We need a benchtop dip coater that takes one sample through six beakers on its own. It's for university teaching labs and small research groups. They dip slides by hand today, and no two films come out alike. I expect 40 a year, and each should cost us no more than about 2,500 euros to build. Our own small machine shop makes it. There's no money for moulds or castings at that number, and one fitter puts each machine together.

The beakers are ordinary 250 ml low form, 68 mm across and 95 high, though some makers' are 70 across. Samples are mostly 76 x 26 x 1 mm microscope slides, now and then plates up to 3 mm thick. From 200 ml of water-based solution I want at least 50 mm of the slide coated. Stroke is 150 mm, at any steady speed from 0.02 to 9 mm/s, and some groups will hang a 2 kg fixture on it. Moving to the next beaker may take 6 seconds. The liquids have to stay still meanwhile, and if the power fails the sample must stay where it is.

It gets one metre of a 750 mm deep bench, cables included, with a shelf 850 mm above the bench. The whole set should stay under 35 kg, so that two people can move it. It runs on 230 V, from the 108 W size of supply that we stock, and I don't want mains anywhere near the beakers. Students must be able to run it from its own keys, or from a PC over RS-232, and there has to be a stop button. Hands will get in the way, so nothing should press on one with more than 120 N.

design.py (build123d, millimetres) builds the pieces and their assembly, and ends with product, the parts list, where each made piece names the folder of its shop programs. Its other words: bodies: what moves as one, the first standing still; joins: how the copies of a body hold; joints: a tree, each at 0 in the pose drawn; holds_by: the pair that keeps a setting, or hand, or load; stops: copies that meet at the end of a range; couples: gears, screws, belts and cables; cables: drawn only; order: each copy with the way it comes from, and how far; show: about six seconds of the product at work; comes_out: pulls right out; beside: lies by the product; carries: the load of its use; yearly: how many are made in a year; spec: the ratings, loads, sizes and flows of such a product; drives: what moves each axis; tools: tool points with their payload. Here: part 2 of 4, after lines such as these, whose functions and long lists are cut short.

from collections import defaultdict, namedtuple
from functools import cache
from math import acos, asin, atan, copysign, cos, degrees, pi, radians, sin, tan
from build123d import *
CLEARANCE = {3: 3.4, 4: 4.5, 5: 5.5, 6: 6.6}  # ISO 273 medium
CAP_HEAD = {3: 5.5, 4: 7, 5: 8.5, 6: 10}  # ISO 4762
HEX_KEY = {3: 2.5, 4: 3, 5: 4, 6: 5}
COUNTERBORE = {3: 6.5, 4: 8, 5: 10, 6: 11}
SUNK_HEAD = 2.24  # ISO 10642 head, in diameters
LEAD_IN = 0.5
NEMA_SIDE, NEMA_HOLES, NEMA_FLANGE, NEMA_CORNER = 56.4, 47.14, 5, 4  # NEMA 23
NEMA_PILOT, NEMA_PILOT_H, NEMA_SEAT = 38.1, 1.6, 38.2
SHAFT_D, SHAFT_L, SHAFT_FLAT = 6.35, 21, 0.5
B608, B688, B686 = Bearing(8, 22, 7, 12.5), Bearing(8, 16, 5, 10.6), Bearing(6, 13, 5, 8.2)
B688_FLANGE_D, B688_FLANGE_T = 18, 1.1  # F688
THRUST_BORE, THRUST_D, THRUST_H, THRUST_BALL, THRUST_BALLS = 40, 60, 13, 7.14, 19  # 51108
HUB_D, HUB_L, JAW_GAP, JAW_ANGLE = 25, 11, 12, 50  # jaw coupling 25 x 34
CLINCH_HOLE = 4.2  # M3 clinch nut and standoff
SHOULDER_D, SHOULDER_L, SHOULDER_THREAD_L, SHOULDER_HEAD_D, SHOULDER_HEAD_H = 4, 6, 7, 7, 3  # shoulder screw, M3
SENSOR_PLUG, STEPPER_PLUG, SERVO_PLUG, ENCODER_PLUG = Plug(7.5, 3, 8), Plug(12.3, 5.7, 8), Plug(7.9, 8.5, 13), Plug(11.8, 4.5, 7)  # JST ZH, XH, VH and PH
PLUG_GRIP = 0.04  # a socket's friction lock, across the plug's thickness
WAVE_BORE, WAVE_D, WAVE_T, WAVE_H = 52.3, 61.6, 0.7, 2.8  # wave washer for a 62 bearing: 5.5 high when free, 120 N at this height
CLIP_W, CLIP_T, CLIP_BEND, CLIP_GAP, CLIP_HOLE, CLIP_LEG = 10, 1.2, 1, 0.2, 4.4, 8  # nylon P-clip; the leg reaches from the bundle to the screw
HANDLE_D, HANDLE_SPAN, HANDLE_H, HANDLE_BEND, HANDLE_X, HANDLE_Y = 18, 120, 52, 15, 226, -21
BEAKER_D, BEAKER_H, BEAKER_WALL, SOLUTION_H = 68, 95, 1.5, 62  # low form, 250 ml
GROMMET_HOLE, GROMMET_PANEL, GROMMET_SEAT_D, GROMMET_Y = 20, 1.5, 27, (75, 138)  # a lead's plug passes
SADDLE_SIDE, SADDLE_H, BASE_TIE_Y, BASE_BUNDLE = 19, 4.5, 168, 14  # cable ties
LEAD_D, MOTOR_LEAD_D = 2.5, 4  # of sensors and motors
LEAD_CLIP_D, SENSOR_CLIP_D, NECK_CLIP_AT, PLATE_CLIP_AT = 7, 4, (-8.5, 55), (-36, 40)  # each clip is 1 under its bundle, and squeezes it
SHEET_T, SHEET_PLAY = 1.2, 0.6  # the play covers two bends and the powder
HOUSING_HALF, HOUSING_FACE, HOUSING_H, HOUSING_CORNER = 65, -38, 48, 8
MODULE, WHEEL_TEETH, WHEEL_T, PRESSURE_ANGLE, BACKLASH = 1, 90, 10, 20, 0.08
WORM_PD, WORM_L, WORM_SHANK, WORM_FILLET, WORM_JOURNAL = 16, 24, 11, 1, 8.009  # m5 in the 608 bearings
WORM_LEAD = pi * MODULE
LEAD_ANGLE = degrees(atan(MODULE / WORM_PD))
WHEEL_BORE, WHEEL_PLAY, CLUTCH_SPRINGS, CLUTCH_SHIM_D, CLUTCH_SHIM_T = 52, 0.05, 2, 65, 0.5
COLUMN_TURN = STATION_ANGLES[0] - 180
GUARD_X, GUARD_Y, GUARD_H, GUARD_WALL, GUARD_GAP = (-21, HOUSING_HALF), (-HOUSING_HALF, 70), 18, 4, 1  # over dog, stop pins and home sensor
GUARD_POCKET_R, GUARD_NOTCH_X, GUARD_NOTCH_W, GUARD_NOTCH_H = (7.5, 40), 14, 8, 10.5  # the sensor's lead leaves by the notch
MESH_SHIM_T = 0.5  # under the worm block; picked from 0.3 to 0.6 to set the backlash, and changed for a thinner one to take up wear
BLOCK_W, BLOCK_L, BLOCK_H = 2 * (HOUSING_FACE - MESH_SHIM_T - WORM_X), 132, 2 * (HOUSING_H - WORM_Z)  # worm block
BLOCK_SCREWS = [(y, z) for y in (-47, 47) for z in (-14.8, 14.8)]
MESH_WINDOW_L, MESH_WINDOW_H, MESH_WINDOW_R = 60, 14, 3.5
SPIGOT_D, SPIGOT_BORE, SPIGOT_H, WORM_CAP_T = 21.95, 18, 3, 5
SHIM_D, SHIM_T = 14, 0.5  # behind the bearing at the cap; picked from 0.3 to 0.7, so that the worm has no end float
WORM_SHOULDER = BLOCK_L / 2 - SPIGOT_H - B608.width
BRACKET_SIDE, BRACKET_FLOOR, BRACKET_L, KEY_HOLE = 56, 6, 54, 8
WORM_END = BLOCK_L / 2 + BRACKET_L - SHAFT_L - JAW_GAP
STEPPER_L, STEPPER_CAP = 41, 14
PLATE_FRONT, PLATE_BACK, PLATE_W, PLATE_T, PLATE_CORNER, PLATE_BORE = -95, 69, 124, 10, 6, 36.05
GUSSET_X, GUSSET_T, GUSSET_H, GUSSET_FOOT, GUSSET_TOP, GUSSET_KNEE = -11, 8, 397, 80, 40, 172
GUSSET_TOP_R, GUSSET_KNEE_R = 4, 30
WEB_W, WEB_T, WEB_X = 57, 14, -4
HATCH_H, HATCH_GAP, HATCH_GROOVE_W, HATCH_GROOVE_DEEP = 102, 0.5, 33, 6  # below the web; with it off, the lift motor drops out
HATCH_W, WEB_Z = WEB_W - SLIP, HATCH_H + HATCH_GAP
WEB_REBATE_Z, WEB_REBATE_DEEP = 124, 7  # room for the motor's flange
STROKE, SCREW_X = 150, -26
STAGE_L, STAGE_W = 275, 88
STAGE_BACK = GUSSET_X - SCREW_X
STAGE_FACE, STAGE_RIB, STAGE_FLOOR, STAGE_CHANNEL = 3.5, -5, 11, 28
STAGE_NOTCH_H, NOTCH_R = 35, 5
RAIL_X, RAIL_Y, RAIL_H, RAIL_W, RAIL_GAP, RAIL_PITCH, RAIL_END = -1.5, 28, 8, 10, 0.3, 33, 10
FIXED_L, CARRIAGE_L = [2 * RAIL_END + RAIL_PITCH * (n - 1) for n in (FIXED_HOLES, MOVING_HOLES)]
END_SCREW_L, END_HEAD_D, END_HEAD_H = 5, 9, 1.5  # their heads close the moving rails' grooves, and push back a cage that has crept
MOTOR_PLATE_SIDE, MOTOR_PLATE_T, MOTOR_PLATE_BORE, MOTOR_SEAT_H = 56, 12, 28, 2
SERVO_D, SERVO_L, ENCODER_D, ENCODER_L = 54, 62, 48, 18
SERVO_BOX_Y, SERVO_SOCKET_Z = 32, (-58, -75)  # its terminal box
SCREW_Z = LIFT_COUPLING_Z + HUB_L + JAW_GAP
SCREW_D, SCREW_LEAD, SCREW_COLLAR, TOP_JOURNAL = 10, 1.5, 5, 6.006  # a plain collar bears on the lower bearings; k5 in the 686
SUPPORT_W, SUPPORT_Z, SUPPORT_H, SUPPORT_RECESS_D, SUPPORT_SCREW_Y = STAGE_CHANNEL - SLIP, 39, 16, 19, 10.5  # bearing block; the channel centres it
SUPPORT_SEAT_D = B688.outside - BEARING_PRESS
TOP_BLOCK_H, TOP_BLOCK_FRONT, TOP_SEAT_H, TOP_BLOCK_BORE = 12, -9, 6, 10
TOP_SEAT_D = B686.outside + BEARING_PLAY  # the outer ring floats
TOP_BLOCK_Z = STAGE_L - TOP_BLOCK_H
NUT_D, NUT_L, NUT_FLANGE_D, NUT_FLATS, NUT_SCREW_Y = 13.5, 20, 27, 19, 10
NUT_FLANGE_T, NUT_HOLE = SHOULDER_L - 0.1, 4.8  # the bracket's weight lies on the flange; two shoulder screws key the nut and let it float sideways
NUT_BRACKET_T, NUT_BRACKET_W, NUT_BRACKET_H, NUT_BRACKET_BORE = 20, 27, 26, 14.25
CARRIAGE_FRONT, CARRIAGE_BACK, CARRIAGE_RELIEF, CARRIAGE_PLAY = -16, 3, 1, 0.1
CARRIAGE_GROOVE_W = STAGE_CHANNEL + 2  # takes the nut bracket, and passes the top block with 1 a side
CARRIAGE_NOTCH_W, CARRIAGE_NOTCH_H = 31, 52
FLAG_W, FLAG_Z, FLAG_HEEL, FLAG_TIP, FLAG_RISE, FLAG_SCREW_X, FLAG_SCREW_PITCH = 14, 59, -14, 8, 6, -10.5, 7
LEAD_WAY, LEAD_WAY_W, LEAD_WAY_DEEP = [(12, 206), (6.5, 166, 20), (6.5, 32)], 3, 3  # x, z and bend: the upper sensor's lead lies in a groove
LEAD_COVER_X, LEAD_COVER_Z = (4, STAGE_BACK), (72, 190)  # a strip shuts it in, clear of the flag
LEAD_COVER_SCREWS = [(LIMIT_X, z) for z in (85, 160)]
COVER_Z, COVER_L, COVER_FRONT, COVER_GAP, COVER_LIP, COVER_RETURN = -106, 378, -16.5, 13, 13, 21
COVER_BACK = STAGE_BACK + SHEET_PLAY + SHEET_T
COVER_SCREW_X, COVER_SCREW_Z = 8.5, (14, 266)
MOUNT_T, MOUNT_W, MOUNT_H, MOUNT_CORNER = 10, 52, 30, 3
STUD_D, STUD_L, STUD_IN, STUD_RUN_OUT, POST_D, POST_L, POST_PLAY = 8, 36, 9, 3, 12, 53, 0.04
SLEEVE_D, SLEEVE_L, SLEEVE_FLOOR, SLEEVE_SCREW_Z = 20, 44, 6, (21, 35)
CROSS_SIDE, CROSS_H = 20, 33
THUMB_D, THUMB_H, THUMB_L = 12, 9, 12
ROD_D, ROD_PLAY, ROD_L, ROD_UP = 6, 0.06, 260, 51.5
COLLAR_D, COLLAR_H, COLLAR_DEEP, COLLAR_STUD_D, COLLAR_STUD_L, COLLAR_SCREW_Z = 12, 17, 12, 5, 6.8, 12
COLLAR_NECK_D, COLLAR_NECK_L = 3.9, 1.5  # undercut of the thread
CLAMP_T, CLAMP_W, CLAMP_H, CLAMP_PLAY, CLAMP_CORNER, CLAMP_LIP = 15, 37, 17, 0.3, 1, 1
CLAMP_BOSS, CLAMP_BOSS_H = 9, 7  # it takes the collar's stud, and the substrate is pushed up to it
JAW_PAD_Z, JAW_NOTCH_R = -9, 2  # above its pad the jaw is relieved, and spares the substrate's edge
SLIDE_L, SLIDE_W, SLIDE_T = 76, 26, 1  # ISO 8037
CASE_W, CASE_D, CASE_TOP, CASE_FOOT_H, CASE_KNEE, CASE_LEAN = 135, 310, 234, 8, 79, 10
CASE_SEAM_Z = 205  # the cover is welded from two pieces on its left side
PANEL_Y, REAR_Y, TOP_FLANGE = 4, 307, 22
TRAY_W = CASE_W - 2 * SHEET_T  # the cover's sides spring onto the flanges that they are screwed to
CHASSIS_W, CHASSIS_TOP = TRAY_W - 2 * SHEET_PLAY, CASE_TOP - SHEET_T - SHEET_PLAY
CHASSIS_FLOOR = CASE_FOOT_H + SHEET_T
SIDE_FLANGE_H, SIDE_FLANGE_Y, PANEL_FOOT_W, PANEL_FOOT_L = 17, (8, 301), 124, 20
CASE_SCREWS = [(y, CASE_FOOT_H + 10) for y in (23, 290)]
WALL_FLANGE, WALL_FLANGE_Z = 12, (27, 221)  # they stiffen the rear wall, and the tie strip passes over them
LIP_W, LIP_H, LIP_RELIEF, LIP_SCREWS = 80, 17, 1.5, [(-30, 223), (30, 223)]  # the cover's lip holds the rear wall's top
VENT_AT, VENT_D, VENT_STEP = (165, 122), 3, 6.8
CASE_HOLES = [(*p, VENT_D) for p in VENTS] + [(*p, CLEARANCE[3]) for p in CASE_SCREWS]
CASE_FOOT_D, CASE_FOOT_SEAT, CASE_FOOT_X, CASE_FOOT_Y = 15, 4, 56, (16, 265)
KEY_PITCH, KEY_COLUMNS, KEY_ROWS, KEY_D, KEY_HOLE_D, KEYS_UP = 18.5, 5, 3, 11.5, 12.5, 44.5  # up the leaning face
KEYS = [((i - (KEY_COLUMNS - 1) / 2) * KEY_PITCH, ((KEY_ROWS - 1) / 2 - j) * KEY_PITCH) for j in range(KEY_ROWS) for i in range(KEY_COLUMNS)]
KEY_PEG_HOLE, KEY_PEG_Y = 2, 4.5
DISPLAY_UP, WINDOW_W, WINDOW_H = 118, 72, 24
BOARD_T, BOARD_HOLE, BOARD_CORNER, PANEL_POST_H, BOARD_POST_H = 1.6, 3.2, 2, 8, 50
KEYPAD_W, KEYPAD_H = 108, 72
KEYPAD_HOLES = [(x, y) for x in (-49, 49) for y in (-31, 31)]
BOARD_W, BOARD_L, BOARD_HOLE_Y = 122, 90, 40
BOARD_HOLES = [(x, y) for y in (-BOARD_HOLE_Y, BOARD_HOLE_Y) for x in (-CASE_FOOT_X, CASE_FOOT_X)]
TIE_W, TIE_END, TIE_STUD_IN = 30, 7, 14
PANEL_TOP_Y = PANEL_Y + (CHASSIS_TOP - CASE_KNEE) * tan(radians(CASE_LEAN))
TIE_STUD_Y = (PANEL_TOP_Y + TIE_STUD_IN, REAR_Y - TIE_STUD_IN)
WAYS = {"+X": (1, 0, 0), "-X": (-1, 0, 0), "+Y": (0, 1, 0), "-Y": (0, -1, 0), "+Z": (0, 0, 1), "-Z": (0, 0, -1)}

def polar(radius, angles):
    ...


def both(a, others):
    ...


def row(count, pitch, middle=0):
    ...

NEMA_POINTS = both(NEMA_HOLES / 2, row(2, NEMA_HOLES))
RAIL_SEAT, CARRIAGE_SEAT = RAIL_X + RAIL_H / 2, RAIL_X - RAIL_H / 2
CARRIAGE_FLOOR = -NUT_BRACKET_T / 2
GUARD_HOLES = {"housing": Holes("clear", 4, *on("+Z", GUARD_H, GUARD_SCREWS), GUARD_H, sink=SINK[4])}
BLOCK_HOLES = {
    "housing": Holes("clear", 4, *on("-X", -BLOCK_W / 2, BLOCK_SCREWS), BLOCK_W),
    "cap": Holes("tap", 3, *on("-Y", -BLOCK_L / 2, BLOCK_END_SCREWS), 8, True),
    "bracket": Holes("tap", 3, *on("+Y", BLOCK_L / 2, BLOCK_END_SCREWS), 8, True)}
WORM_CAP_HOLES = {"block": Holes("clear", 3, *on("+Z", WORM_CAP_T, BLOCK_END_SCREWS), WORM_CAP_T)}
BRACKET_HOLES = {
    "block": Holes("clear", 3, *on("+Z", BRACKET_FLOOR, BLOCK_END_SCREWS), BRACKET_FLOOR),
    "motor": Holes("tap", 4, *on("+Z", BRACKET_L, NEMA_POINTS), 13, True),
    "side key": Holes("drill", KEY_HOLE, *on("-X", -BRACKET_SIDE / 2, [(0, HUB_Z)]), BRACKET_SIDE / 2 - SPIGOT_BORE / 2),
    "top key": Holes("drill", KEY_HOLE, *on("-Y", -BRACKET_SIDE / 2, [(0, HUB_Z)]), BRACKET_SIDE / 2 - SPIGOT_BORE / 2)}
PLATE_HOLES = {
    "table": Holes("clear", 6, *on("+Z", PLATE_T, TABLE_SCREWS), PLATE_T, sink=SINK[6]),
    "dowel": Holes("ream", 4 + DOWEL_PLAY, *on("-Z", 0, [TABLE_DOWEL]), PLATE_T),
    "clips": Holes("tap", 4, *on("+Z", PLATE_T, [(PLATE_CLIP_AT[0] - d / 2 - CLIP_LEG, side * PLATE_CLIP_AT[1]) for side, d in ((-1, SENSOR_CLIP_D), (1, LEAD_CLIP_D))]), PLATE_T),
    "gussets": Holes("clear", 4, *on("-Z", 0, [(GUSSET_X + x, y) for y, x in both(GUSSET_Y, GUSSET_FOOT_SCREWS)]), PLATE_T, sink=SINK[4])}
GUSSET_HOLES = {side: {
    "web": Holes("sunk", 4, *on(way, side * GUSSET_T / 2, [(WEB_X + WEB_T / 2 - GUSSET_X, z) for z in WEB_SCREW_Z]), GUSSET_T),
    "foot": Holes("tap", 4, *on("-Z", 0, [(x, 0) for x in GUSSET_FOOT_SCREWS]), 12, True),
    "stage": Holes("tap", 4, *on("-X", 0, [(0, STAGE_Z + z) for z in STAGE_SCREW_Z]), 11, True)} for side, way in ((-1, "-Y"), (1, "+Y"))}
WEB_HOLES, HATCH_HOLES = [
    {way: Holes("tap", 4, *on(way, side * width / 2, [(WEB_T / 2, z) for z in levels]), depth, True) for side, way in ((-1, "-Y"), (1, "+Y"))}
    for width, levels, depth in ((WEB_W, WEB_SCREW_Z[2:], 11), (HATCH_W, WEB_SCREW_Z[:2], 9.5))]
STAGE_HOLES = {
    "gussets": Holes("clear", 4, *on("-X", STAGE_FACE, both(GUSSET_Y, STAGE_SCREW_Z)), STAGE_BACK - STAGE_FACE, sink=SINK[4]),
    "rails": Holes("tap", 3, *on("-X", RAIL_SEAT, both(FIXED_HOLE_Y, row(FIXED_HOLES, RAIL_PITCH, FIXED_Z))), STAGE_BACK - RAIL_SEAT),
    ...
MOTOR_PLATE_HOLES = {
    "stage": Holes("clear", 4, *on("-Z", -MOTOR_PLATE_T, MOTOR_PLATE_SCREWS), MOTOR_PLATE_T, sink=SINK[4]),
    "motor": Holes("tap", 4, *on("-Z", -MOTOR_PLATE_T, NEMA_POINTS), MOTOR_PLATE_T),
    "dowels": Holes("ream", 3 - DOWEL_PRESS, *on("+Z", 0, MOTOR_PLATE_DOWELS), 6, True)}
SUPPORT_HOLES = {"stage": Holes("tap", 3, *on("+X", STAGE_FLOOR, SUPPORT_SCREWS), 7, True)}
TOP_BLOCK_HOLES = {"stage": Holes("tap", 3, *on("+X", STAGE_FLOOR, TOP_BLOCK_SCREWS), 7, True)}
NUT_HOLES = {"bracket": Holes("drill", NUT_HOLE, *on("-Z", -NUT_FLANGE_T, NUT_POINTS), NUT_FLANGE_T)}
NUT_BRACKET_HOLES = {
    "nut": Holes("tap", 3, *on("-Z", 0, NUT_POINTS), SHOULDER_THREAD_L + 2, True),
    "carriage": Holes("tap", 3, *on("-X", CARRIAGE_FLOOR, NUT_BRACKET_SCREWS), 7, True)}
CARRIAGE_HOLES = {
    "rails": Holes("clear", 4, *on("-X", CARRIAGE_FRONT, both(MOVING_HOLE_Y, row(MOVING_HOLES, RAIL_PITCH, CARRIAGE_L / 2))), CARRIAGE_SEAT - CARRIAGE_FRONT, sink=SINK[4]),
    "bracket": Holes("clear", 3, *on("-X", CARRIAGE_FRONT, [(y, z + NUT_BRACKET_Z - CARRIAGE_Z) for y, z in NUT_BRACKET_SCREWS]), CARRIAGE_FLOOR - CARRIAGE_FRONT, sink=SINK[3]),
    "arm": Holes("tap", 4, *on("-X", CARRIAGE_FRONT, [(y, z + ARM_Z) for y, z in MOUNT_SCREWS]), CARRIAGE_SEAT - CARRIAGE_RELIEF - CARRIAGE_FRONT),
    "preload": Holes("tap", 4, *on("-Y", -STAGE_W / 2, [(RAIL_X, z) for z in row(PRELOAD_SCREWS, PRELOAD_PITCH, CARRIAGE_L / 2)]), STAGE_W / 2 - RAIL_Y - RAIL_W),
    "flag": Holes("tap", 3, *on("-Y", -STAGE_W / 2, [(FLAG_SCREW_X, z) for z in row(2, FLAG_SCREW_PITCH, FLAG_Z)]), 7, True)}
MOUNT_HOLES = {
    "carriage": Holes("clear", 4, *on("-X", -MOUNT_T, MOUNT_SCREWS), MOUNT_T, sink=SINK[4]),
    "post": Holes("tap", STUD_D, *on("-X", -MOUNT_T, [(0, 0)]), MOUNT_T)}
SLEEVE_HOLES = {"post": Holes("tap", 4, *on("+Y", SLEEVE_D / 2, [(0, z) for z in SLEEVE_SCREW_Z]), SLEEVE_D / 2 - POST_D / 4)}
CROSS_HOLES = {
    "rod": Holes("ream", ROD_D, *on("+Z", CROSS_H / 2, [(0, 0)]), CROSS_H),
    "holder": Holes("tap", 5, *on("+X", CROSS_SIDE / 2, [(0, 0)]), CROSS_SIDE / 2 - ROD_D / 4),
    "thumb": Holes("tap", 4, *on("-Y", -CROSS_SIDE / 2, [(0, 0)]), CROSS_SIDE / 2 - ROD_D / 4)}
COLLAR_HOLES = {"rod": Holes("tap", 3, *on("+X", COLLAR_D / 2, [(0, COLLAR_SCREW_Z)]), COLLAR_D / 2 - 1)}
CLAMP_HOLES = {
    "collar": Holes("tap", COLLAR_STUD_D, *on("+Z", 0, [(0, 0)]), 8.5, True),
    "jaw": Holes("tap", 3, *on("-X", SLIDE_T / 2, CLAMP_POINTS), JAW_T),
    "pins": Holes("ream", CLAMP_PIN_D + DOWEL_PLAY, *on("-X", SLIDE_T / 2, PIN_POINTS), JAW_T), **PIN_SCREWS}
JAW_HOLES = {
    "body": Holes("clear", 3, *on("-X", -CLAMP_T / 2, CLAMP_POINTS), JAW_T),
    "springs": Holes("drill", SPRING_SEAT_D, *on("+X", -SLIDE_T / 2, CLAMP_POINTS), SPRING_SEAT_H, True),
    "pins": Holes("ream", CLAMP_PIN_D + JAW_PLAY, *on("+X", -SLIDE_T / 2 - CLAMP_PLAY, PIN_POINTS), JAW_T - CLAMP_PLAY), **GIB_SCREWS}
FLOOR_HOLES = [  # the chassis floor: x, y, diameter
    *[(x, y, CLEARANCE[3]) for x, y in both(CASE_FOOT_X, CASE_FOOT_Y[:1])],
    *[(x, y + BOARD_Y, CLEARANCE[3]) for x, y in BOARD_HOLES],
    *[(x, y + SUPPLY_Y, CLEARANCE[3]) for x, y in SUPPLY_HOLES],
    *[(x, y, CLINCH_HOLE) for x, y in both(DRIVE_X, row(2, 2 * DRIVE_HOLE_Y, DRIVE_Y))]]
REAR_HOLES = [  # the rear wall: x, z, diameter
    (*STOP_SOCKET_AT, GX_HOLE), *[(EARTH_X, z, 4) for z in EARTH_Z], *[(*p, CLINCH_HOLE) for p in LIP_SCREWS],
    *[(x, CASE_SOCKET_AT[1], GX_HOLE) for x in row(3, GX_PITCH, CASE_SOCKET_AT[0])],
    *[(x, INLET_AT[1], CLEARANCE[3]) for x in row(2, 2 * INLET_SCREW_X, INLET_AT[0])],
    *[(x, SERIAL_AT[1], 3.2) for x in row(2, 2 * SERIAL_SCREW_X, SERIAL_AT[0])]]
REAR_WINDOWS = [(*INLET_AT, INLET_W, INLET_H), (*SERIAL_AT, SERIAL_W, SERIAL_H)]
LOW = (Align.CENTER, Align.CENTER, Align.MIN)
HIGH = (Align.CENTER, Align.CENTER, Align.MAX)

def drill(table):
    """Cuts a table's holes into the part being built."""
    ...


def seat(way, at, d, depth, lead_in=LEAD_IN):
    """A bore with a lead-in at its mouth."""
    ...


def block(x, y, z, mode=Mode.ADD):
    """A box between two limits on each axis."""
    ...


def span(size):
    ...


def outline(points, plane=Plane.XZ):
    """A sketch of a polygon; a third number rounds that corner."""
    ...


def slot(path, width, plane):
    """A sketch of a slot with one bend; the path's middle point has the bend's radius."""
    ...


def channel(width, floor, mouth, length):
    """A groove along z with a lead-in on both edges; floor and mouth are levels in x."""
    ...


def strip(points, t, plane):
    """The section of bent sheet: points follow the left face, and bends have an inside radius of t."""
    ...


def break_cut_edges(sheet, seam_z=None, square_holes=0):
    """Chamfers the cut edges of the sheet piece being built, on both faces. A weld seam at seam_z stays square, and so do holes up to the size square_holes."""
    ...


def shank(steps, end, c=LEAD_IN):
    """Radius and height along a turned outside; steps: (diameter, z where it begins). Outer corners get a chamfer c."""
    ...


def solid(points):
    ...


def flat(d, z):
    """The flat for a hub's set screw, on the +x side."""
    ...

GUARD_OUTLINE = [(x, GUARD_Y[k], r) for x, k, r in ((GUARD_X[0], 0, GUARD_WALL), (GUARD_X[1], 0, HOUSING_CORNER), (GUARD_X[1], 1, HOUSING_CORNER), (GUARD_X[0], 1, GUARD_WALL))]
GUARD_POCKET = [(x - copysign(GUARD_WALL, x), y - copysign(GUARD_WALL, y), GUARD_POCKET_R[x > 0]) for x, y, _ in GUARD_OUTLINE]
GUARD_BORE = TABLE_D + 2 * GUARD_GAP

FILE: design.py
def make_dog_guard():
    with BuildPart() as guard:
        extrude(outline(GUARD_OUTLINE, Plane.XY), GUARD_H)
        extrude(outline(GUARD_POCKET, Plane.XY), GUARD_H - GUARD_WALL, mode=Mode.SUBTRACT)
        Hole(GUARD_BORE / 2)
        block(row(2, GUARD_NOTCH_W, GUARD_NOTCH_X), (0, GUARD_Y[1]), (0, GUARD_NOTCH_H), Mode.SUBTRACT)
        drill(GUARD_HOLES)
    return guard.part


def wheel_teeth():
    """The wheel's involute outline, with a gap on +x."""
    pitch = MODULE * WHEEL_TEETH / 2
    base, root, tip = pitch * cos(radians(PRESSURE_ANGLE)), pitch - 1.25 * MODULE, pitch + MODULE
    involute = lambda r: tan(acos(base / r)) - acos(base / r)
    half_gap = lambda r: degrees((WORM_LEAD / 2 + BACKLASH) / (2 * pitch) + involute(r) - involute(pitch))
    at = lambda r, k, side: polar(r, [k * 360 / WHEEL_TEETH + side * half_gap(r)])[0]
    with BuildLine() as tooth:
        ThreePointArc(*[at(r, 0, -1) for r in (tip, pitch, root)])
        Line(at(root, 0, -1), at(root, 0, 1))
        ThreePointArc(*[at(r, 0, 1) for r in (root, pitch, tip)])
        Line(at(tip, 0, 1), at(tip, 1, -1))
    return Face(Wire([edge.rotate(Axis.Z, k * 360 / WHEEL_TEETH) for k in range(WHEEL_TEETH) for edge in tooth.edges()]))


def make_worm_wheel():
    # hobbed as a helical wheel, and lapped with its worm until a hollow band bears in place of a throat
    twist = degrees(WHEEL_T * tan(radians(LEAD_ANGLE)) / (MODULE * WHEEL_TEETH / 2))
    teeth = wheel_teeth().rotate(Axis.Z, -twist / 2)
    with BuildPart() as blank:
        Cylinder(MODULE * WHEEL_TEETH, WHEEL_T, align=LOW)
        seat("+Z", (0, 0, WHEEL_T), WHEEL_BORE, WHEEL_T)
    with BuildPart() as wheel:
        add(blank.part)
        add(Solid.extrude_linear_with_rotation(teeth, (0, 0, 0), (0, 0, WHEEL_T), twist), mode=Mode.INTERSECT, clean=False)
    return wheel.part


WORM_PROFILE = shank([(WORM_JOURNAL, -WORM_SHOULDER - B608.width), (WORM_SHANK, SHIM_T - WORM_SHOULDER), (WORM_PD + 2 * MODULE, -WORM_L / 2),
                      (WORM_SHANK, WORM_L / 2), (WORM_JOURNAL, WORM_SHOULDER), (SHAFT_D, WORM_END - HUB_L)], WORM_END, 0.3)
WORM_PROFILE = [(r, z, WORM_FILLET) if (2 * r, 2 * abs(z)) == (WORM_SHANK, WORM_L) else (r, z) for r, z in WORM_PROFILE]
WORM_ROOT = WORM_PD - 2.5 * MODULE
WORM_GROOVE = WORM_LEAD / 2 + BACKLASH - 2.5 * MODULE * tan(radians(PRESSURE_ANGLE))  # its width at the root
WORM_PHASE = (0.25 - COLUMN_TURN * WHEEL_TEETH / 360 % 1) * WORM_LEAD  # where a groove crosses the flat's side


def make_worm():
    top = WORM_PD / 2 + 1.2 * MODULE
    wide = WORM_GROOVE / 2 + (top - WORM_ROOT / 2) * tan(radians(PRESSURE_ANGLE))
    section = outline([(WORM_ROOT / 2, -WORM_GROOVE / 2), (top, -wide), (top, wide), (WORM_ROOT / 2, WORM_GROOVE / 2)])
    turn = Solid.sweep(section.face(), Wire([Edge.make_helix(WORM_LEAD, WORM_LEAD, WORM_PD / 2)]), is_frenet=True)
    turns = round(WORM_L / WORM_LEAD / 2) + 1
    with BuildPart() as worm:
        revolve(solid(WORM_PROFILE), Axis.Z)
        for k in range(-turns, turns):
            add(Pos(0, 0, k * WORM_LEAD + WORM_PHASE) * turn, mode=Mode.SUBTRACT)
        flat(SHAFT_D, (WORM_END - HUB_L + 1, WORM_END))
    return worm.part


def make_worm_block():
    with BuildPart() as body:
        Box(BLOCK_W, BLOCK_L, BLOCK_H)
        for way, side in (("+Y", 1), ("-Y", -1)):
            seat(way, (0, side * BLOCK_L / 2, 0), B608.outside, BLOCK_L / 2)
        with BuildSketch(Plane.YZ):
            RectangleRounded(MESH_WINDOW_L, MESH_WINDOW_H, MESH_WINDOW_R)
        extrude(amount=BLOCK_W / 2, mode=Mode.SUBTRACT)
        drill(BLOCK_HOLES)
    return body.part


def make_mesh_shim():
    with BuildPart() as shim:
        with BuildSketch():
            RectangleRounded(2 * HOUSING_HALF, BLOCK_H, BOARD_CORNER)
            RectangleRounded(MESH_WINDOW_L, MESH_WINDOW_H, MESH_WINDOW_R, mode=Mode.SUBTRACT)
            with Locations(*BLOCK_SCREWS):
                Circle(CLEARANCE[4] / 2, mode=Mode.SUBTRACT)
        extrude(amount=MESH_SHIM_T)
    return shim.part


def spigot():
    """The ring that centres a piece in the worm's bore and bears on the outer race."""
    revolve(solid(shank([(SPIGOT_D, -SPIGOT_H)], 1)), Axis.Z)


def make_worm_cap():
    with BuildPart() as cap:
        Box(BLOCK_W, BLOCK_H, WORM_CAP_T, align=LOW)
        spigot()
        Cylinder(SPIGOT_BORE / 2, SPIGOT_H, align=HIGH, mode=Mode.SUBTRACT)
        drill(WORM_CAP_HOLES)
    return cap.part


def make_motor_bracket():
    with BuildPart() as bracket:
        with BuildSketch():
            RectangleRounded(BRACKET_SIDE, BRACKET_SIDE, NEMA_CORNER)
        extrude(amount=BRACKET_L)
        spigot()
        seat("+Z", (0, 0, BRACKET_L), NEMA_SEAT, BRACKET_L - BRACKET_FLOOR)
        Hole(SPIGOT_BORE / 2)
        drill(BRACKET_HOLES)
    return bracket.part


# ---------------------------------------------------------------- column
def make_foot_plate():
    with BuildPart() as plate:
        with BuildSketch():
            with Locations(((PLATE_FRONT + PLATE_BACK) / 2, 0)):
                RectangleRounded(PLATE_BACK - PLATE_FRONT, PLATE_W, PLATE_CORNER)
        extrude(amount=PLATE_T)
        seat("-Z", (0, 0, 0), PLATE_BORE, PLATE_T)
        drill(PLATE_HOLES)
    return plate.part


GUSSET_OUTLINE = [(0, 0), (GUSSET_FOOT, 0), (GUSSET_FOOT, GUSSET_KNEE, GUSSET_KNEE_R), (GUSSET_TOP, GUSSET_H, GUSSET_TOP_R), (0, GUSSET_H)]


def make_near_gusset():
    with BuildPart() as gusset:
        extrude(outline(GUSSET_OUTLINE), GUSSET_T / 2, both=True)
        drill(GUSSET_HOLES[-1])
    return gusset.part


def make_far_gusset():
    near = make_near_gusset()
    with BuildPart() as gusset:
        mirror(near, Plane.XZ)
    return gusset.part


def notch(width, height, radius, x):
    """An opening through the piece along x, open at its lower end."""
    extrude(outline([(-width / 2, -1), (width / 2, -1), (width / 2, height, radius), (-width / 2, height, radius)], Plane.YZ), x, both=True, mode=Mode.SUBTRACT)


def make_web_plate():
    with BuildPart() as web:
        block((0, WEB_T), span(WEB_W), (WEB_Z, GUSSET_H))
        block((0, WEB_REBATE_DEEP), span(WEB_W), (WEB_Z, WEB_REBATE_Z), Mode.SUBTRACT)
        drill(WEB_HOLES)
    return web.part


def make_motor_hatch():
    with BuildPart() as hatch:
        block((0, WEB_T), span(HATCH_W), (0, HATCH_H))
        chamfer(hatch.faces().sort_by(Axis.X)[0].edges(), LEAD_IN)
        block((0, HATCH_GROOVE_DEEP), span(HATCH_GROOVE_W), (0, HATCH_H), Mode.SUBTRACT)  # room for the motor
        drill(HATCH_HOLES)
    return hatch.part


# ---------------------------------------------------------------- lift stage
def make_stage_body():
    length, groove = (0, STAGE_L), slot(LEAD_WAY, LEAD_WAY_W, Plane.XZ.offset(STAGE_W / 2))
    with BuildPart() as stage:
        block((STAGE_FACE, STAGE_BACK), span(STAGE_W), length)
        block((RAIL_SEAT, STAGE_FACE), span(2 * RAIL_Y), length)  # seats of the fixed rails
        block((STAGE_RIB, RAIL_SEAT), span(2 * (RAIL_Y - RAIL_W)), length)  # their shoulders
        channel(STAGE_CHANNEL, STAGE_FLOOR, STAGE_RIB, STAGE_L)  # for the lead screw and its blocks
        notch(STAGE_CHANNEL, STAGE_NOTCH_H, NOTCH_R, STAGE_BACK)  # room for the coupling
        extrude(groove, LEAD_WAY_DEEP, dir=(0, 1, 0), mode=Mode.SUBTRACT)  # for a sensor's lead
        drill(STAGE_HOLES)
    return stage.part


def make_motor_plate():
    with BuildPart() as plate:
        with BuildSketch():
            RectangleRounded(MOTOR_PLATE_SIDE, MOTOR_PLATE_SIDE, BOARD_CORNER)
        extrude(amount=-MOTOR_PLATE_T)
        chamfer(plate.edges().filter_by(Plane.XY), LEAD_IN)
        Hole(MOTOR_PLATE_BORE / 2)
        seat("-Z", (0, 0, -MOTOR_PLATE_T), NEMA_SEAT, MOTOR_SEAT_H)
        drill(MOTOR_PLATE_HOLES)
    return plate.part


def make_bearing_block():
    with BuildPart() as body:
        Box(2 * STAGE_FLOOR, SUPPORT_W, SUPPORT_H, align=LOW)
        chamfer(body.edges().filter_by(Plane.XY), LEAD_IN)
        for way, face, floor in (("+Z", SUPPORT_H, SUPPORT_H - B688_FLANGE_T), ("-Z", 0, B688_FLANGE_T)):
            with Locations(Plane((0, 0, face), z_dir=WAYS[way])):
                Hole(SUPPORT_RECESS_D / 2, B688_FLANGE_T)
            seat(way, (0, 0, floor), SUPPORT_SEAT_D, SUPPORT_H / 2, 0.3)
        drill(SUPPORT_HOLES)
    return body.part


def make_top_block():
    with BuildPart() as body:
        block((TOP_BLOCK_FRONT, STAGE_FLOOR), span(SUPPORT_W), (0, TOP_BLOCK_H))
        Hole(TOP_BLOCK_BORE / 2)
        seat("-Z", (0, 0, 0), TOP_SEAT_D, TOP_SEAT_H)
        drill(TOP_BLOCK_HOLES)
    return body.part


SCREW_SHOULDER = SUPPORT_Z + SUPPORT_H - SCREW_Z
SCREW_THREAD = (SCREW_SHOULDER + SCREW_COLLAR, TOP_BLOCK_Z - SCREW_Z)
LOCK_THREAD = (HUB_L, SUPPORT_Z - SCREW_Z - 0.5)
SCREW_L = SCREW_THREAD[1] + B686.width
SCREW_PROFILE = shank([(SHAFT_D, 0), (B688.bore, HUB_L), (SCREW_D, SCREW_SHOULDER), (TOP_JOURNAL, SCREW_THREAD[1])], SCREW_L, 0.3)


def make_lead_screw():
    with BuildPart() as screw:
        revolve(solid(SCREW_PROFILE), Axis.Z)
        flat(SHAFT_D, (0, HUB_L - 1))
    return screw.part


NUT_PROFILE = shank([(NUT_FLANGE_D, -NUT_FLANGE_T), (NUT_D, 0)], NUT_L)


def make_lead_nut():
    with BuildPart() as nut:
        revolve(solid(NUT_PROFILE), Axis.Z)
        Box(NUT_FLATS, 2 * NUT_FLANGE_D, 4 * NUT_L, mode=Mode.INTERSECT)
        Hole(SCREW_D / 2)
        drill(NUT_HOLES)
    return nut.part


def make_nut_bracket():
    with BuildPart() as bracket:
        Box(NUT_BRACKET_T, NUT_BRACKET_W, NUT_BRACKET_H, align=LOW)
        seat("-Z", (0, 0, 0), NUT_BRACKET_BORE, NUT_BRACKET_H)
        drill(NUT_BRACKET_HOLES)
    return bracket.part


CARRIAGE_STEPS = [(2 * (RAIL_Y + RAIL_W + CARRIAGE_PLAY), CARRIAGE_SEAT), (2 * RAIL_Y, CARRIAGE_SEAT - CARRIAGE_RELIEF), (CARRIAGE_GROOVE_W, CARRIAGE_FLOOR)]

def make_carriage():
    with BuildPart() as carriage:
        block((CARRIAGE_FRONT, CARRIAGE_BACK), span(STAGE_W), (0, CARRIAGE_L))
        channel(*CARRIAGE_STEPS[0], CARRIAGE_BACK, CARRIAGE_L)
        for width, floor in CARRIAGE_STEPS[1:]:
            block((floor, CARRIAGE_BACK), span(width), (0, CARRIAGE_L), Mode.SUBTRACT)
        notch(CARRIAGE_NOTCH_W, CARRIAGE_NOTCH_H, NOTCH_R, -CARRIAGE_FRONT)  # clears the bearing block
        drill(CARRIAGE_HOLES)
    return carriage.part


def make_limit_flag():
    with BuildPart() as flag:
        block((FLAG_HEEL, FLAG_TIP), span(FLAG_W), (0, SHEET_T))
        with Locations(*[(FLAG_SCREW_X, y) for y in row(2, FLAG_SCREW_PITCH)]):
            Hole(CLEARANCE[3] / 2)
    return flag.part


def make_lead_cover():
    with BuildPart() as cover:
        block(LEAD_COVER_X, LEAD_COVER_Z, (0, SHEET_T))
        fillet(cover.edges().filter_by(Axis.Z), BOARD_CORNER)
        with Locations(*LEAD_COVER_SCREWS):
            Hole(CLEARANCE[3] / 2)
    return cover.part


COVER_SECTION = [(COVER_FRONT, -COVER_LIP), (COVER_FRONT, 0), (COVER_BACK, 0), (COVER_BACK, -COVER_RETURN)]


def make_side_cover():
    with BuildPart() as cover:
        extrude(strip(COVER_SECTION, SHEET_T, Plane.XZ), COVER_L, dir=(0, 1, 0))
        with Locations(*[(COVER_SCREW_X, z - COVER_Z) for z in COVER_SCREW_Z]):
            Hole(CLEARANCE[3] / 2)
        break_cut_edges(cover)
    return cover.part


# ---------------------------------------------------------------- arm and clamp
def make_arm_mount():
    with BuildPart() as mount:
        with BuildSketch(Plane.YZ):
            RectangleRounded(MOUNT_W, MOUNT_H, MOUNT_CORNER)
        extrude(amount=-MOUNT_T)
        drill(MOUNT_HOLES)
    return mount.part


POST_PROFILE = shank([(STUD_D, -STUD_L), (POST_D - POST_PLAY, 0)], POST_L, 0.8)


def make_arm_post():
    with BuildPart() as post:
        revolve(solid(POST_PROFILE), Axis.Z)
    return post.part


SLEEVE_PROFILE = shank([(SLEEVE_D, 0)], SLEEVE_L)


def make_post_holder():
    with BuildPart() as holder:
        revolve(solid(SLEEVE_PROFILE), Axis.Z)
        seat("+Z", (0, 0, SLEEVE_L), POST_D, SLEEVE_L - SLEEVE_FLOOR)
        Hole(CLEARANCE[5] / 2)
        drill(SLEEVE_HOLES)
    return holder.part


def make_cross_clamp():
    with BuildPart() as clamp:
        with BuildSketch():
            RectangleRounded(CROSS_SIDE, CROSS_SIDE, CLAMP_CORNER)
        extrude(amount=CROSS_H / 2, both=True)
        drill(CROSS_HOLES)
    return clamp.part


ROD_PROFILE = shank([(ROD_D - ROD_PLAY, 0)], ROD_L)


def make_rod():
    with BuildPart() as rod:
        revolve(solid(ROD_PROFILE), Axis.Z)
    return rod.part


COLLAR_PROFILE = shank([(COLLAR_STUD_D, -COLLAR_STUD_L), (COLLAR_D, 0)], COLLAR_H)


def make_rod_collar():
    with BuildPart() as collar:
        revolve(solid(COLLAR_PROFILE), Axis.Z)
        revolve(outline([(r / 2, z) for r, z in ((COLLAR_NECK_D, 0), (COLLAR_D, 0), (COLLAR_D, -COLLAR_NECK_L), (COLLAR_NECK_D, -COLLAR_NECK_L))]), Axis.Z, mode=Mode.SUBTRACT)
        seat("+Z", (0, 0, COLLAR_H), ROD_D, COLLAR_DEEP)
        drill(COLLAR_HOLES)
    return collar.part


CLAMP_OUTLINE = [(-CLAMP_BOSS / 2, -CLAMP_W / 2), (CLAMP_T / 2, -CLAMP_W / 2, CLAMP_CORNER), (CLAMP_T / 2, CLAMP_W / 2, CLAMP_CORNER), (-CLAMP_BOSS / 2, CLAMP_W / 2)]


def make_clamp_body():
    with BuildPart() as body:
        extrude(outline(CLAMP_OUTLINE, Plane.XY), -CLAMP_H)
        block((-CLAMP_T, SLIDE_T / 2), span(CLAMP_W), (-CLAMP_H, 0), Mode.SUBTRACT)
        chamfer(body.edges().group_by(Axis.Z)[0].sort_by(Axis.X)[0], CLAMP_LIP)
        Box(CLAMP_BOSS, CLAMP_BOSS, CLAMP_BOSS_H, align=HIGH)
        drill(CLAMP_HOLES)
    return body.part


JAW_NOTCH = [(y * (CLAMP_BOSS / 2 + CLAMP_PLAY), z, JAW_NOTCH_R) for y, z in ((-1, JAW_PAD_Z), (1, JAW_PAD_Z), (1, CLAMP_BOSS_H), (-1, CLAMP_BOSS_H))]  # round the boss


def make_clamp_jaw():
    with BuildPart() as jaw:
        block((-CLAMP_T / 2, -SLIDE_T / 2), span(CLAMP_W), (-CLAMP_H, -CLAMP_PLAY))
        chamfer(jaw.edges().group_by(Axis.Z)[0].sort_by(Axis.X)[-1], CLAMP_LIP)
        block((-SLIDE_T / 2 - CLAMP_PLAY, 0), span(CLAMP_W), (JAW_PAD_Z, 0), Mode.SUBTRACT)
        extrude(outline(JAW_NOTCH, Plane.YZ), CLAMP_T, both=True, mode=Mode.SUBTRACT)
        drill(JAW_HOLES)
    return jaw.part


# ---------------------------------------------------------------- keypad unit
BEND = 2 * SHEET_T  # outside radius
LEANING = Plane((0, PANEL_Y, CASE_KNEE), x_dir=(1, 0, 0), z_dir=(0, -cos(radians(CASE_LEAN)), sin(radians(CASE_LEAN))))
CASE_BROW = CASE_TOP - BEND - 1  # the leaning edge ends just under the bend
CASE_SETBACK = (CASE_BROW - CASE_KNEE) * tan(radians(CASE_LEAN))
CASE_SEAM_Y = (CASE_SEAM_Z - CASE_KNEE) * tan(radians(CASE_LEAN))
CASE_SIDE = [(0, CASE_FOOT_H), (CASE_D, CASE_FOOT_H), (CASE_D, CASE_TOP), (CASE_SETBACK, CASE_TOP), (CASE_SETBACK, CASE_BROW), (0, CASE_KNEE)]
COVER_WRAP = [(-CASE_W / 2, CASE_SEAM_Z), (-CASE_W / 2, CASE_TOP), (CASE_W / 2, CASE_TOP), (CASE_W / 2, CASE_FOOT_H)]
LIP_ROOT = REAR_Y + SHEET_T - BEND - LIP_RELIEF
LIP_SECTION = [(LIP_ROOT, CASE_TOP), (REAR_Y + SHEET_T, CASE_TOP), (REAR_Y + SHEET_T, CASE_TOP - LIP_H)]
SPINE_W = CHASSIS_W - 2 * BEND - SHEET_T  # the rear wall ends just short of its flanges' bends
CHASSIS_WALL = [(-CHASSIS_W / 2, REAR_Y - WALL_FLANGE), (-CHASSIS_W / 2, REAR_Y), (CHASSIS_W / 2, REAR_Y), (CHASSIS_W / 2, REAR_Y - WALL_FLANGE)]
CHASSIS_SPINE = [(REAR_Y - TOP_FLANGE, CHASSIS_TOP), (REAR_Y, CHASSIS_TOP), (REAR_Y, CASE_FOOT_H), (PANEL_Y, CASE_FOOT_H)]
CHASSIS_TRAY = [(TRAY_W / 2, CASE_FOOT_H + SIDE_FLANGE_H), (TRAY_W / 2, CASE_FOOT_H), (-TRAY_W / 2, CASE_FOOT_H), (-TRAY_W / 2, CASE_FOOT_H + SIDE_FLANGE_H)]
PANEL_SPINE = [(PANEL_Y + PANEL_FOOT_L, CHASSIS_FLOOR), (PANEL_Y, CHASSIS_FLOOR), (PANEL_Y, CASE_KNEE), (PANEL_TOP_Y, CHASSIS_TOP), (PANEL_TOP_Y + TOP_FLANGE, CHASSIS_TOP)]


def case_side():
    """One side of the case with its vents and screw holes."""
    shape = outline(CASE_SIDE, Plane.XY)
    with BuildSketch(Plane.YZ) as side:
        add(shape)
        for d in (VENT_D, CLEARANCE[3]):
            with Locations(*[hole[:2] for hole in CASE_HOLES if hole[2] == d]):
                Circle(d / 2, mode=Mode.SUBTRACT)
    return side.sketch


def make_case_cover():
    with BuildPart() as cover:
        extrude(strip(COVER_WRAP, SHEET_T, Plane.XZ), CASE_D, dir=(0, 1, 0))
        extrude(case_side(), CASE_W, both=True, mode=Mode.INTERSECT)
        block(span(LIP_W + 2 * LIP_RELIEF), (LIP_ROOT, CASE_D), (CASE_TOP - BEND, CASE_TOP), Mode.SUBTRACT)
        extrude(strip(LIP_SECTION, SHEET_T, Plane.YZ), LIP_W / 2, both=True)
        with BuildSketch(Plane.XZ.offset(-CASE_D)):
            with Locations(*LIP_SCREWS):
                Circle(CLEARANCE[3] / 2)
        extrude(amount=CASE_D - REAR_Y, mode=Mode.SUBTRACT)
        break_cut_edges(cover, CASE_SEAM_Z)
    return cover.part


def make_case_side():
    with BuildPart() as side:
        extrude(case_side(), SHEET_T)
        split(bisect_by=Plane.XY.offset(CASE_SEAM_Z), keep=Keep.BOTTOM)
        break_cut_edges(side, CASE_SEAM_Z)
    return side.part


def make_chassis():
    with BuildPart() as chassis:
        extrude(strip(CHASSIS_SPINE, SHEET_T, Plane.YZ), SPINE_W / 2, both=True)
        extrude(strip(CHASSIS_WALL, SHEET_T, Plane.XY.offset(WALL_FLANGE_Z[0])), WALL_FLANGE_Z[1] - WALL_FLANGE_Z[0], dir=(0, 0, 1))
        extrude(strip(CHASSIS_TRAY, SHEET_T, Plane.XZ.offset(-SIDE_FLANGE_Y[0])), SIDE_FLANGE_Y[1] - SIDE_FLANGE_Y[0], dir=(0, 1, 0))
        with BuildSketch():
            for x, y, d in FLOOR_HOLES:
                with Locations((x, y)):
                    Circle(d / 2)
        extrude(amount=CHASSIS_FLOOR, mode=Mode.SUBTRACT)
        with BuildSketch(Plane.XZ.offset(-REAR_Y)):
            for x, z, d in REAR_HOLES:
                with Locations((x, z)):
                    Circle(d / 2)
            for x, z, w, h in REAR_WINDOWS:
                with Locations((x, z)):
                    RectangleRounded(w, h, 1)
        extrude(amount=SHEET_T, mode=Mode.SUBTRACT)
        with BuildSketch(Plane.YZ):
            with Locations(*CASE_SCREWS):
                Circle(CLINCH_HOLE / 2)
        extrude(amount=CASE_W, both=True, mode=Mode.SUBTRACT)
        with Locations((0, TIE_STUD_Y[1], CHASSIS_TOP)):
            Hole(3 / 2, SHEET_T)
        break_cut_edges(chassis, square_holes=CLINCH_HOLE)  # clinch nuts and studs grip a square edge
    return chassis.part


def make_front_panel():
    with BuildPart() as panel:
        extrude(strip(PANEL_SPINE, SHEET_T, Plane.YZ), CHASSIS_W / 2, both=True)
        for side in (-1, 1):  # the foot lies between the chassis' flanges
            block((side * PANEL_FOOT_W / 2, side * CHASSIS_W), (0, CASE_D), (0, CHASSIS_FLOOR + 2 * BEND), Mode.SUBTRACT)
        with BuildSketch(LEANING):
            with Locations(*[(x, y + KEYS_UP) for x, y in KEYS]):
                Circle(KEY_HOLE_D / 2)
            with Locations((0, DISPLAY_UP)):
                RectangleRounded(WINDOW_W, WINDOW_H, 1)
        extrude(amount=-SHEET_T, mode=Mode.SUBTRACT)
        with Locations(*[(x, y, CHASSIS_FLOOR) for x, y in both(CASE_FOOT_X, CASE_FOOT_Y[:1])]):
            Hole(CLINCH_HOLE / 2, BEND)
        with Locations((0, TIE_STUD_Y[0], CHASSIS_TOP)):
            Hole(3 / 2, SHEET_T)
        break_cut_edges(panel, square_holes=CLINCH_HOLE)
    return panel.part


def make_tie_strip():
    with BuildPart() as tie:
        with BuildSketch():
            with Locations((0, sum(TIE_STUD_Y) / 2)):
                RectangleRounded(TIE_W, TIE_STUD_Y[1] - TIE_STUD_Y[0] + 2 * TIE_END, BOARD_CORNER)
            with Locations(*[(0, y) for y in TIE_STUD_Y]):
                Circle(CLEARANCE[3] / 2, mode=Mode.SUBTRACT)
        extrude(amount=SHEET_T)
    return tie.part


def bare_board(width, length, holes):
    with BuildPart() as board:
        with BuildSketch():
            RectangleRounded(width, length, BOARD_CORNER)
            with Locations(*holes):
                Circle(BOARD_HOLE / 2, mode=Mode.SUBTRACT)
        extrude(amount=BOARD_T)
    return board.part


def make_processor_board():
    return bare_board(BOARD_W, BOARD_L, BOARD_HOLES)


def make_keypad_board():
    with BuildPart() as board:
        add(bare_board(KEYPAD_W, KEYPAD_H, KEYPAD_HOLES))
        with Locations(*KEYS), Locations((0, -KEY_PEG_Y), (0, KEY_PEG_Y)):
            Hole(KEY_PEG_HOLE / 2)
    return board.part


# ---------------------------------------------------------------- standard parts
def key_socket(across, top, depth):
    with BuildSketch(Plane.XY.offset(top)) as socket:
        RegularPolygon(across / 2, 6, major_radius=False)
    extrude(socket.sketch, -depth, mode=Mode.SUBTRACT)


def thread_end(d, length):
    return [(0.39 * d, -length), (d / 2, 0.12 * d - length)]


@cache
def make_cap_screw(d, length):  # ISO 4762
    r = CAP_HEAD[d] / 2
    with BuildPart() as screw:
        revolve(solid([*thread_end(d, length), (d / 2, 0), (r, 0), (r, 0.9 * d), (r - 0.08 * d, d)]), Axis.Z)
        key_socket(HEX_KEY[d], d, 0.55 * d)
    return screw.part


@cache
def make_button_screw(length, d=3):  # ISO 7380
    r, h = 0.95 * d, 0.55 * d
    with BuildPart() as screw:
        revolve(solid([*thread_end(d, length), (d / 2, 0), (r, 0), (r, 0.15 * h), (0.77 * r, h, d / 2), (0.4 * d, h)]), Axis.Z)
        key_socket(d / 2 + 0.5, h, d / 3)
    return screw.part


@cache
def make_sunk_screw(d, length):  # ISO 10642
    with BuildPart() as screw:
        revolve(solid([*thread_end(d, length), (d / 2, (1 - SUNK_HEAD) * d / 2), (SUNK_HEAD * d / 2, 0)]), Axis.Z)
        key_socket(d / 2 + 0.5, 0, 0.44 * d)
    return screw.part


@cache
def make_set_screw(d, length):  # ISO 4026
    with BuildPart() as screw:
        revolve(solid([*thread_end(d, length), (d / 2, 0)]), Axis.Z)
        key_socket(d / 2, 0, 0.45 * d)
    return screw.part


@cache
def make_shoulder_screw():
    """z = 0 is the shoulder's end."""
    top = SHOULDER_L + SHOULDER_HEAD_H
    with BuildPart() as screw:
        revolve(solid([*thread_end(3, SHOULDER_THREAD_L), (3 / 2, 0), (SHOULDER_D / 2, 0), (SHOULDER_D / 2, SHOULDER_L), (SHOULDER_HEAD_D / 2, SHOULDER_L), (SHOULDER_HEAD_D / 2, top, 0.3), (2, top)]), Axis.Z)
        key_socket(2, top, 1.5)
    return screw.part


@cache
def make_end_screw():
    with BuildPart() as screw:
        revolve(solid([*thread_end(3, END_SCREW_L), (3 / 2, 0), (END_HEAD_D / 2, 0), (END_HEAD_D / 2, END_HEAD_H, 0.4), (2, END_HEAD_H)]), Axis.Z)
        key_socket(2, END_HEAD_H, 1.2)
    return screw.part


@cache
def make_nut(d, across, height):
    corner = across / 2 / cos(radians(30))
    cut = min(0.6 * (corner - across / 2), height / 5)
    with BuildPart() as nut:
        with BuildSketch():
            RegularPolygon(across / 2, 6, major_radius=False)
        extrude(amount=height)
        revolve(outline([(d / 2, 0), (across / 2, 0), (corner + 0.01, cut), (corner + 0.01, height - cut), (across / 2, height), (d / 2, height)]), Axis.Z, mode=Mode.INTERSECT)
    return nut.part


@cache
def make_dowel(d, length):  # ISO 2338 and ISO 8734
    with BuildPart() as pin:
        revolve(solid(shank([(d, 0)], length, d / 10)), Axis.Z)
    return pin.part


@cache
def make_ring(bore, outside, length):
    with BuildPart() as ring:
        Cylinder(outside / 2, length, align=LOW)
        Hole(bore / 2)
    return ring.part


@cache
def make_inner_ring(size):
    return make_ring(size.bore, size.ring, size.width)


@cache
def make_outer_ring(size):
    """With its balls and shields, which lie below the faces."""
    r, shield, lip = size.outside / 2, size.ring / 2 + 0.05, size.outside / 2 - (size.ring - size.bore) / 2
    with BuildPart() as ring:
        revolve(outline([(shield, 0.3), (lip, 0.3), (lip, 0), (r, 0), (r, size.width), (lip, size.width), (lip, size.width - 0.3), (shield, size.width - 0.3)]), Axis.Z)
    return ring.part


@cache
def make_flanged_ring():
    with BuildPart() as ring:
        add(make_outer_ring(B688))
        add(make_ring(B688.outside - 1, B688_FLANGE_D, B688_FLANGE_T))
    return ring.part


THRUST_TRACK, THRUST_WASHER_T = (THRUST_BORE + THRUST_D) / 4, (THRUST_H - 0.55 * THRUST_BALL) / 2


@cache
def make_shaft_washer():
    with BuildPart() as washer:
        add(make_ring(THRUST_BORE, THRUST_D - 0.2, THRUST_WASHER_T))
        with Locations((0, 0, THRUST_H / 2 + 0.02 * THRUST_BALL - 0.02)):
            Torus(THRUST_TRACK, 0.52 * THRUST_BALL, mode=Mode.SUBTRACT)
    return washer.part


@cache
def make_housing_washer():
    """With its balls and their cage."""
    with BuildPart() as washer:
        add(make_ring(THRUST_BORE + 2, THRUST_D, THRUST_WASHER_T))
        with Locations((0, 0, THRUST_H / 2 - 1)):
            add(make_ring(THRUST_BORE + 1.6, THRUST_D - 1.6, 2))
        with Locations((0, 0, THRUST_H / 2)), PolarLocations(THRUST_TRACK, THRUST_BALLS):
            Sphere(THRUST_BALL / 2)
    return washer.part


@cache
def make_wave_washer():
    """With three waves, at its working height."""
    angles, wave = range(0, 360, 10), (WAVE_H - WAVE_T) / 2
    rims = [Edge.make_spline([(*p, wave + wave * cos(radians(3 * a))) for p, a in zip(polar(d / 2, angles), angles)], periodic=True) for d in (WAVE_BORE, WAVE_D)]
    with BuildPart() as washer:
        extrude(Face.make_surface_from_curves(*rims), amount=WAVE_T, dir=(0, 0, 1))
    return washer.part


@cache
def make_rubber_foot(d, height, seat_t, screw):
    recess = COUNTERBORE[screw] / 2 + 0.5
    with BuildPart() as foot:
        revolve(outline([(CLEARANCE[screw] / 2, 0), (CLEARANCE[screw] / 2, -seat_t), (recess, -seat_t), (recess, -height), (0.46 * d, -height, 1.5), (d / 2, 0)]), Axis.Z)
    return foot.part


@cache
def make_buffer(d, height):
    with BuildPart() as buffer:
        Cone(d / 2 - 0.5, d / 2, height, align=HIGH)
    return buffer.part


@cache
def make_grommet():
    """Its skin is slit, and closes round the cable once the plug has passed."""
    r, t, lip, flange = GROMMET_HOLE / 2, GROMMET_PANEL, 2, 2.5
    with BuildPart() as grommet:
        revolve(solid([(r + flange, -t - lip, 0.7), (r + flange, -t), (r, -t), (r, 0), (r + flange, 0), (r + flange, lip, 0.7), (r, lip)]), Axis.Z)
        with Locations((0, 0, lip - 0.5)):
            Cylinder(r - flange, t + 2 * lip, align=HIGH, mode=Mode.SUBTRACT)
        Hole(MOTOR_LEAD_D / 2)
    return grommet.part


def make_cable_tie(bundle):
    """Drawn round a bundle that runs along y, on its adhesive saddle."""
    with BuildPart() as tie:
        Box(SADDLE_SIDE, SADDLE_SIDE, 1.5, align=LOW)
        Box(8, 8, SADDLE_H, align=LOW)
        with BuildSketch(Plane.XZ):
            with Locations((0, SADDLE_H + bundle / 2)):
                Circle(bundle / 2 + 1.2)
                with Locations((bundle / 2 + 2.5, 0)):  # head
                    Rectangle(4, 5)
                Circle(bundle / 2, mode=Mode.SUBTRACT)
        extrude(amount=3.6 / 2, both=True)
    return tie.part


@cache
def make_p_clip(bundle):
    """Closed round a bundle that runs along y; its screw is on +x."""
    r, bend, screw = (bundle + CLIP_T) / 2, CLIP_BEND + CLIP_T / 2, bundle / 2 + CLIP_LEG
    middle, upper, end = r + CLIP_T / 2, 1.5 * CLIP_T + CLIP_GAP, screw + CLIP_W / 2
    fall = degrees(asin((middle - upper - bend) / (r + bend)))
    knee = (r + bend) * cos(radians(fall))
    with BuildPart() as clip:
        with BuildLine(Plane.XZ) as path:
            Line((end, CLIP_T / 2), (0, CLIP_T / 2))
            CenterArc((0, middle), r, -90, -270 - fall)
            CenterArc((knee, upper + bend), bend, 180 - fall, 90 + fall)
            Line((knee, upper), (end, upper))
        with BuildSketch(Plane((end, 0, CLIP_T / 2), x_dir=(0, 1, 0), z_dir=(-1, 0, 0))):
            Rectangle(CLIP_W, CLIP_T)
        sweep(path=path.line)
        with Locations((screw, 0)):
            Hole(CLIP_HOLE / 2)
        fillet(clip.edges().filter_by(Axis.Z).group_by(Axis.X)[-1], 0.4 * CLIP_W)
    return clip.part


@cache
def make_handle():
    y, top = HANDLE_SPAN / 2, HANDLE_H - HANDLE_D / 2
    with BuildPart() as handle:
        with BuildLine(Plane.YZ):
            FilletPolyline((-y, 0), (-y, top), (y, top), (y, 0), radius=HANDLE_BEND)
        with BuildSketch():
            with Locations((0, -y)):
                Circle(HANDLE_D / 2)
        sweep()
        with Locations((0, -y), (0, y)):
            Hole(3, 16)
    return handle.part


@cache
def make_beaker():
    r, w, h = BEAKER_D / 2, BEAKER_WALL, BEAKER_H
    spout = Location((r - 9, 0, h - 13), (0, 28, 0))
    with BuildPart() as beaker:
        revolve(solid([(r, 0, 5), (r, h - 5, 8), (r + 1.5, h, 0.4), (r, h)]), Axis.Z)
        with Locations(spout):
            Cone(4, 8, 24, align=LOW)
            Cone(4 - w, 8 - w, 24, align=LOW, mode=Mode.SUBTRACT)
        revolve(solid([(r - w, w, 5 - w), (r - w, h - 5, 8), (r + 0.4, h + 1)]), Axis.Z, mode=Mode.SUBTRACT)
        split(bisect_by=Plane.XY.offset(h), keep=Keep.BOTTOM)
        for k in range(1, 5):  # a mark for each 50 ml
            z = w + k * 50000 / (pi * (r - w) ** 2)
            revolve(outline([(r - 0.3, z - 0.4), (r + 1, z - 0.4), (r + 1, z + 0.4), (r - 0.3, z + 0.4)], Plane.XZ.rotated((0, 0, -20))), Axis.Z, 30, mode=Mode.SUBTRACT)
    return beaker.part


@cache
def make_solution():
    with BuildPart() as solution:
        revolve(solid([(BEAKER_D / 2 - BEAKER_WALL - 0.02, 0, 5 - BEAKER_WALL), (BEAKER_D / 2 - BEAKER_WALL - 0.02, SOLUTION_H)]), Axis.Z)
        block(span(SLIDE_T + 1), span(SLIDE_W + 1), (1, SOLUTION_H), Mode.SUBTRACT)  # where the liquid parts for the slide
    return solution.part


def make_slide():
    with BuildPart() as slide:
        Box(SLIDE_T, SLIDE_W, SLIDE_L, align=HIGH)
    return slide.part


def make_thumb_screw():
    with BuildPart() as screw:
        revolve(solid([*thread_end(4, THUMB_L), (2, 0), (4, 0), (4, 2), *shank([(THUMB_D, 2)], THUMB_H)]), Axis.Z)
        with Locations((0, 0, 2)), PolarLocations(THUMB_D / 2, 24):
            Box(0.6, 0.6, THUMB_H, align=LOW, mode=Mode.SUBTRACT)
    return screw.part


# ---------------------------------------------------------------- bought units
def plug_section(size, plane):
    """One corner is cut off, as its key."""
    w, t = size.width / 2, size.thick / 2
    return outline([(-w, -t), (w, -t), (w, t - 1), (w - 1, t), (-w, t)], plane)


def plug_socket(size, mouth):
    extrude(plug_section(size._replace(thick=size.thick - PLUG_GRIP), mouth), -size.length / 2, mode=Mode.SUBTRACT)


@cache
def make_lead_plug(size):
    with BuildPart() as plug:
        extrude(plug_section(size, Plane.XY), size.length / 2, both=True)
    return plug.part


SERVO_BOX_X = PLATE_CLIP_AT[0] - SCREW_X  # over the clip of its leads
SERVO_SOCKET, ENCODER_SOCKET = [Plane((SERVO_BOX_X, SERVO_BOX_Y, z), x_dir=(1, 0, 0), z_dir=(0, 1, 0)) for z in SERVO_SOCKET_Z]
STEPPER_SOCKET = Plane((NEMA_SIDE / 2 + STEPPER_PLUG.length / 2, 0, STEPPER_CAP / 2 - STEPPER_L), x_dir=(0, 1, 0), z_dir=(1, 0, 0))
SENSOR_SOCKET = Plane((1.5, -3, 8), x_dir=(0, 0, 1), z_dir=(0, -1, 0))


def nema_flange():
    with BuildSketch() as square:
        Rectangle(NEMA_SIDE, NEMA_SIDE)
        chamfer(square.vertices(), NEMA_CORNER)
        with Locations(*NEMA_POINTS):
            Circle(2.55, mode=Mode.SUBTRACT)
    extrude(square.sketch, -NEMA_FLANGE)
    Cylinder(NEMA_PILOT / 2, NEMA_PILOT_H, align=LOW)
    with Locations((0, 0, 1 - NEMA_FLANGE)):
        Cylinder(SHAFT_D / 2 + 0.05, SHAFT_L, align=LOW, mode=Mode.SUBTRACT)


def make_lift_motor():
    with BuildPart() as motor:
        nema_flange()
        end = -NEMA_FLANGE - SERVO_L
        revolve(solid(shank([(ENCODER_D, end - ENCODER_L), (SERVO_D, end)], -NEMA_FLANGE, 1)), Axis.Z)
        block(row(2, 16, SERVO_BOX_X), (0, SERVO_BOX_Y), (SERVO_SOCKET_Z[0] + 7, SERVO_SOCKET_Z[1] - 7))
        plug_socket(SERVO_PLUG, SERVO_SOCKET)
        plug_socket(ENCODER_PLUG, ENCODER_SOCKET)
    return motor.part


def make_index_motor():
    with BuildPart() as motor:
        nema_flange()
        with BuildSketch(Plane.XY.offset(-NEMA_FLANGE)):
            Rectangle(NEMA_SIDE, NEMA_SIDE)
            with Locations(*both(NEMA_SIDE / 2, span(NEMA_SIDE))):  # room for the screws
                RectangleRounded(19, 19, 4.8, mode=Mode.SUBTRACT)
        extrude(amount=NEMA_FLANGE - STEPPER_L)
        with Locations(STEPPER_SOCKET):
            Box(STEPPER_PLUG.width + 3, STEPPER_PLUG.thick + 3, STEPPER_PLUG.length, align=HIGH)
        plug_socket(STEPPER_PLUG, STEPPER_SOCKET)
    return motor.part


@cache
def make_motor_shaft():
    with BuildPart() as shaft:
        revolve(solid(shank([(SHAFT_D, 1.05 - NEMA_FLANGE)], SHAFT_L, 0.4)), Axis.Z)
        flat(SHAFT_D, (SHAFT_L - 15, SHAFT_L))
    return shaft.part
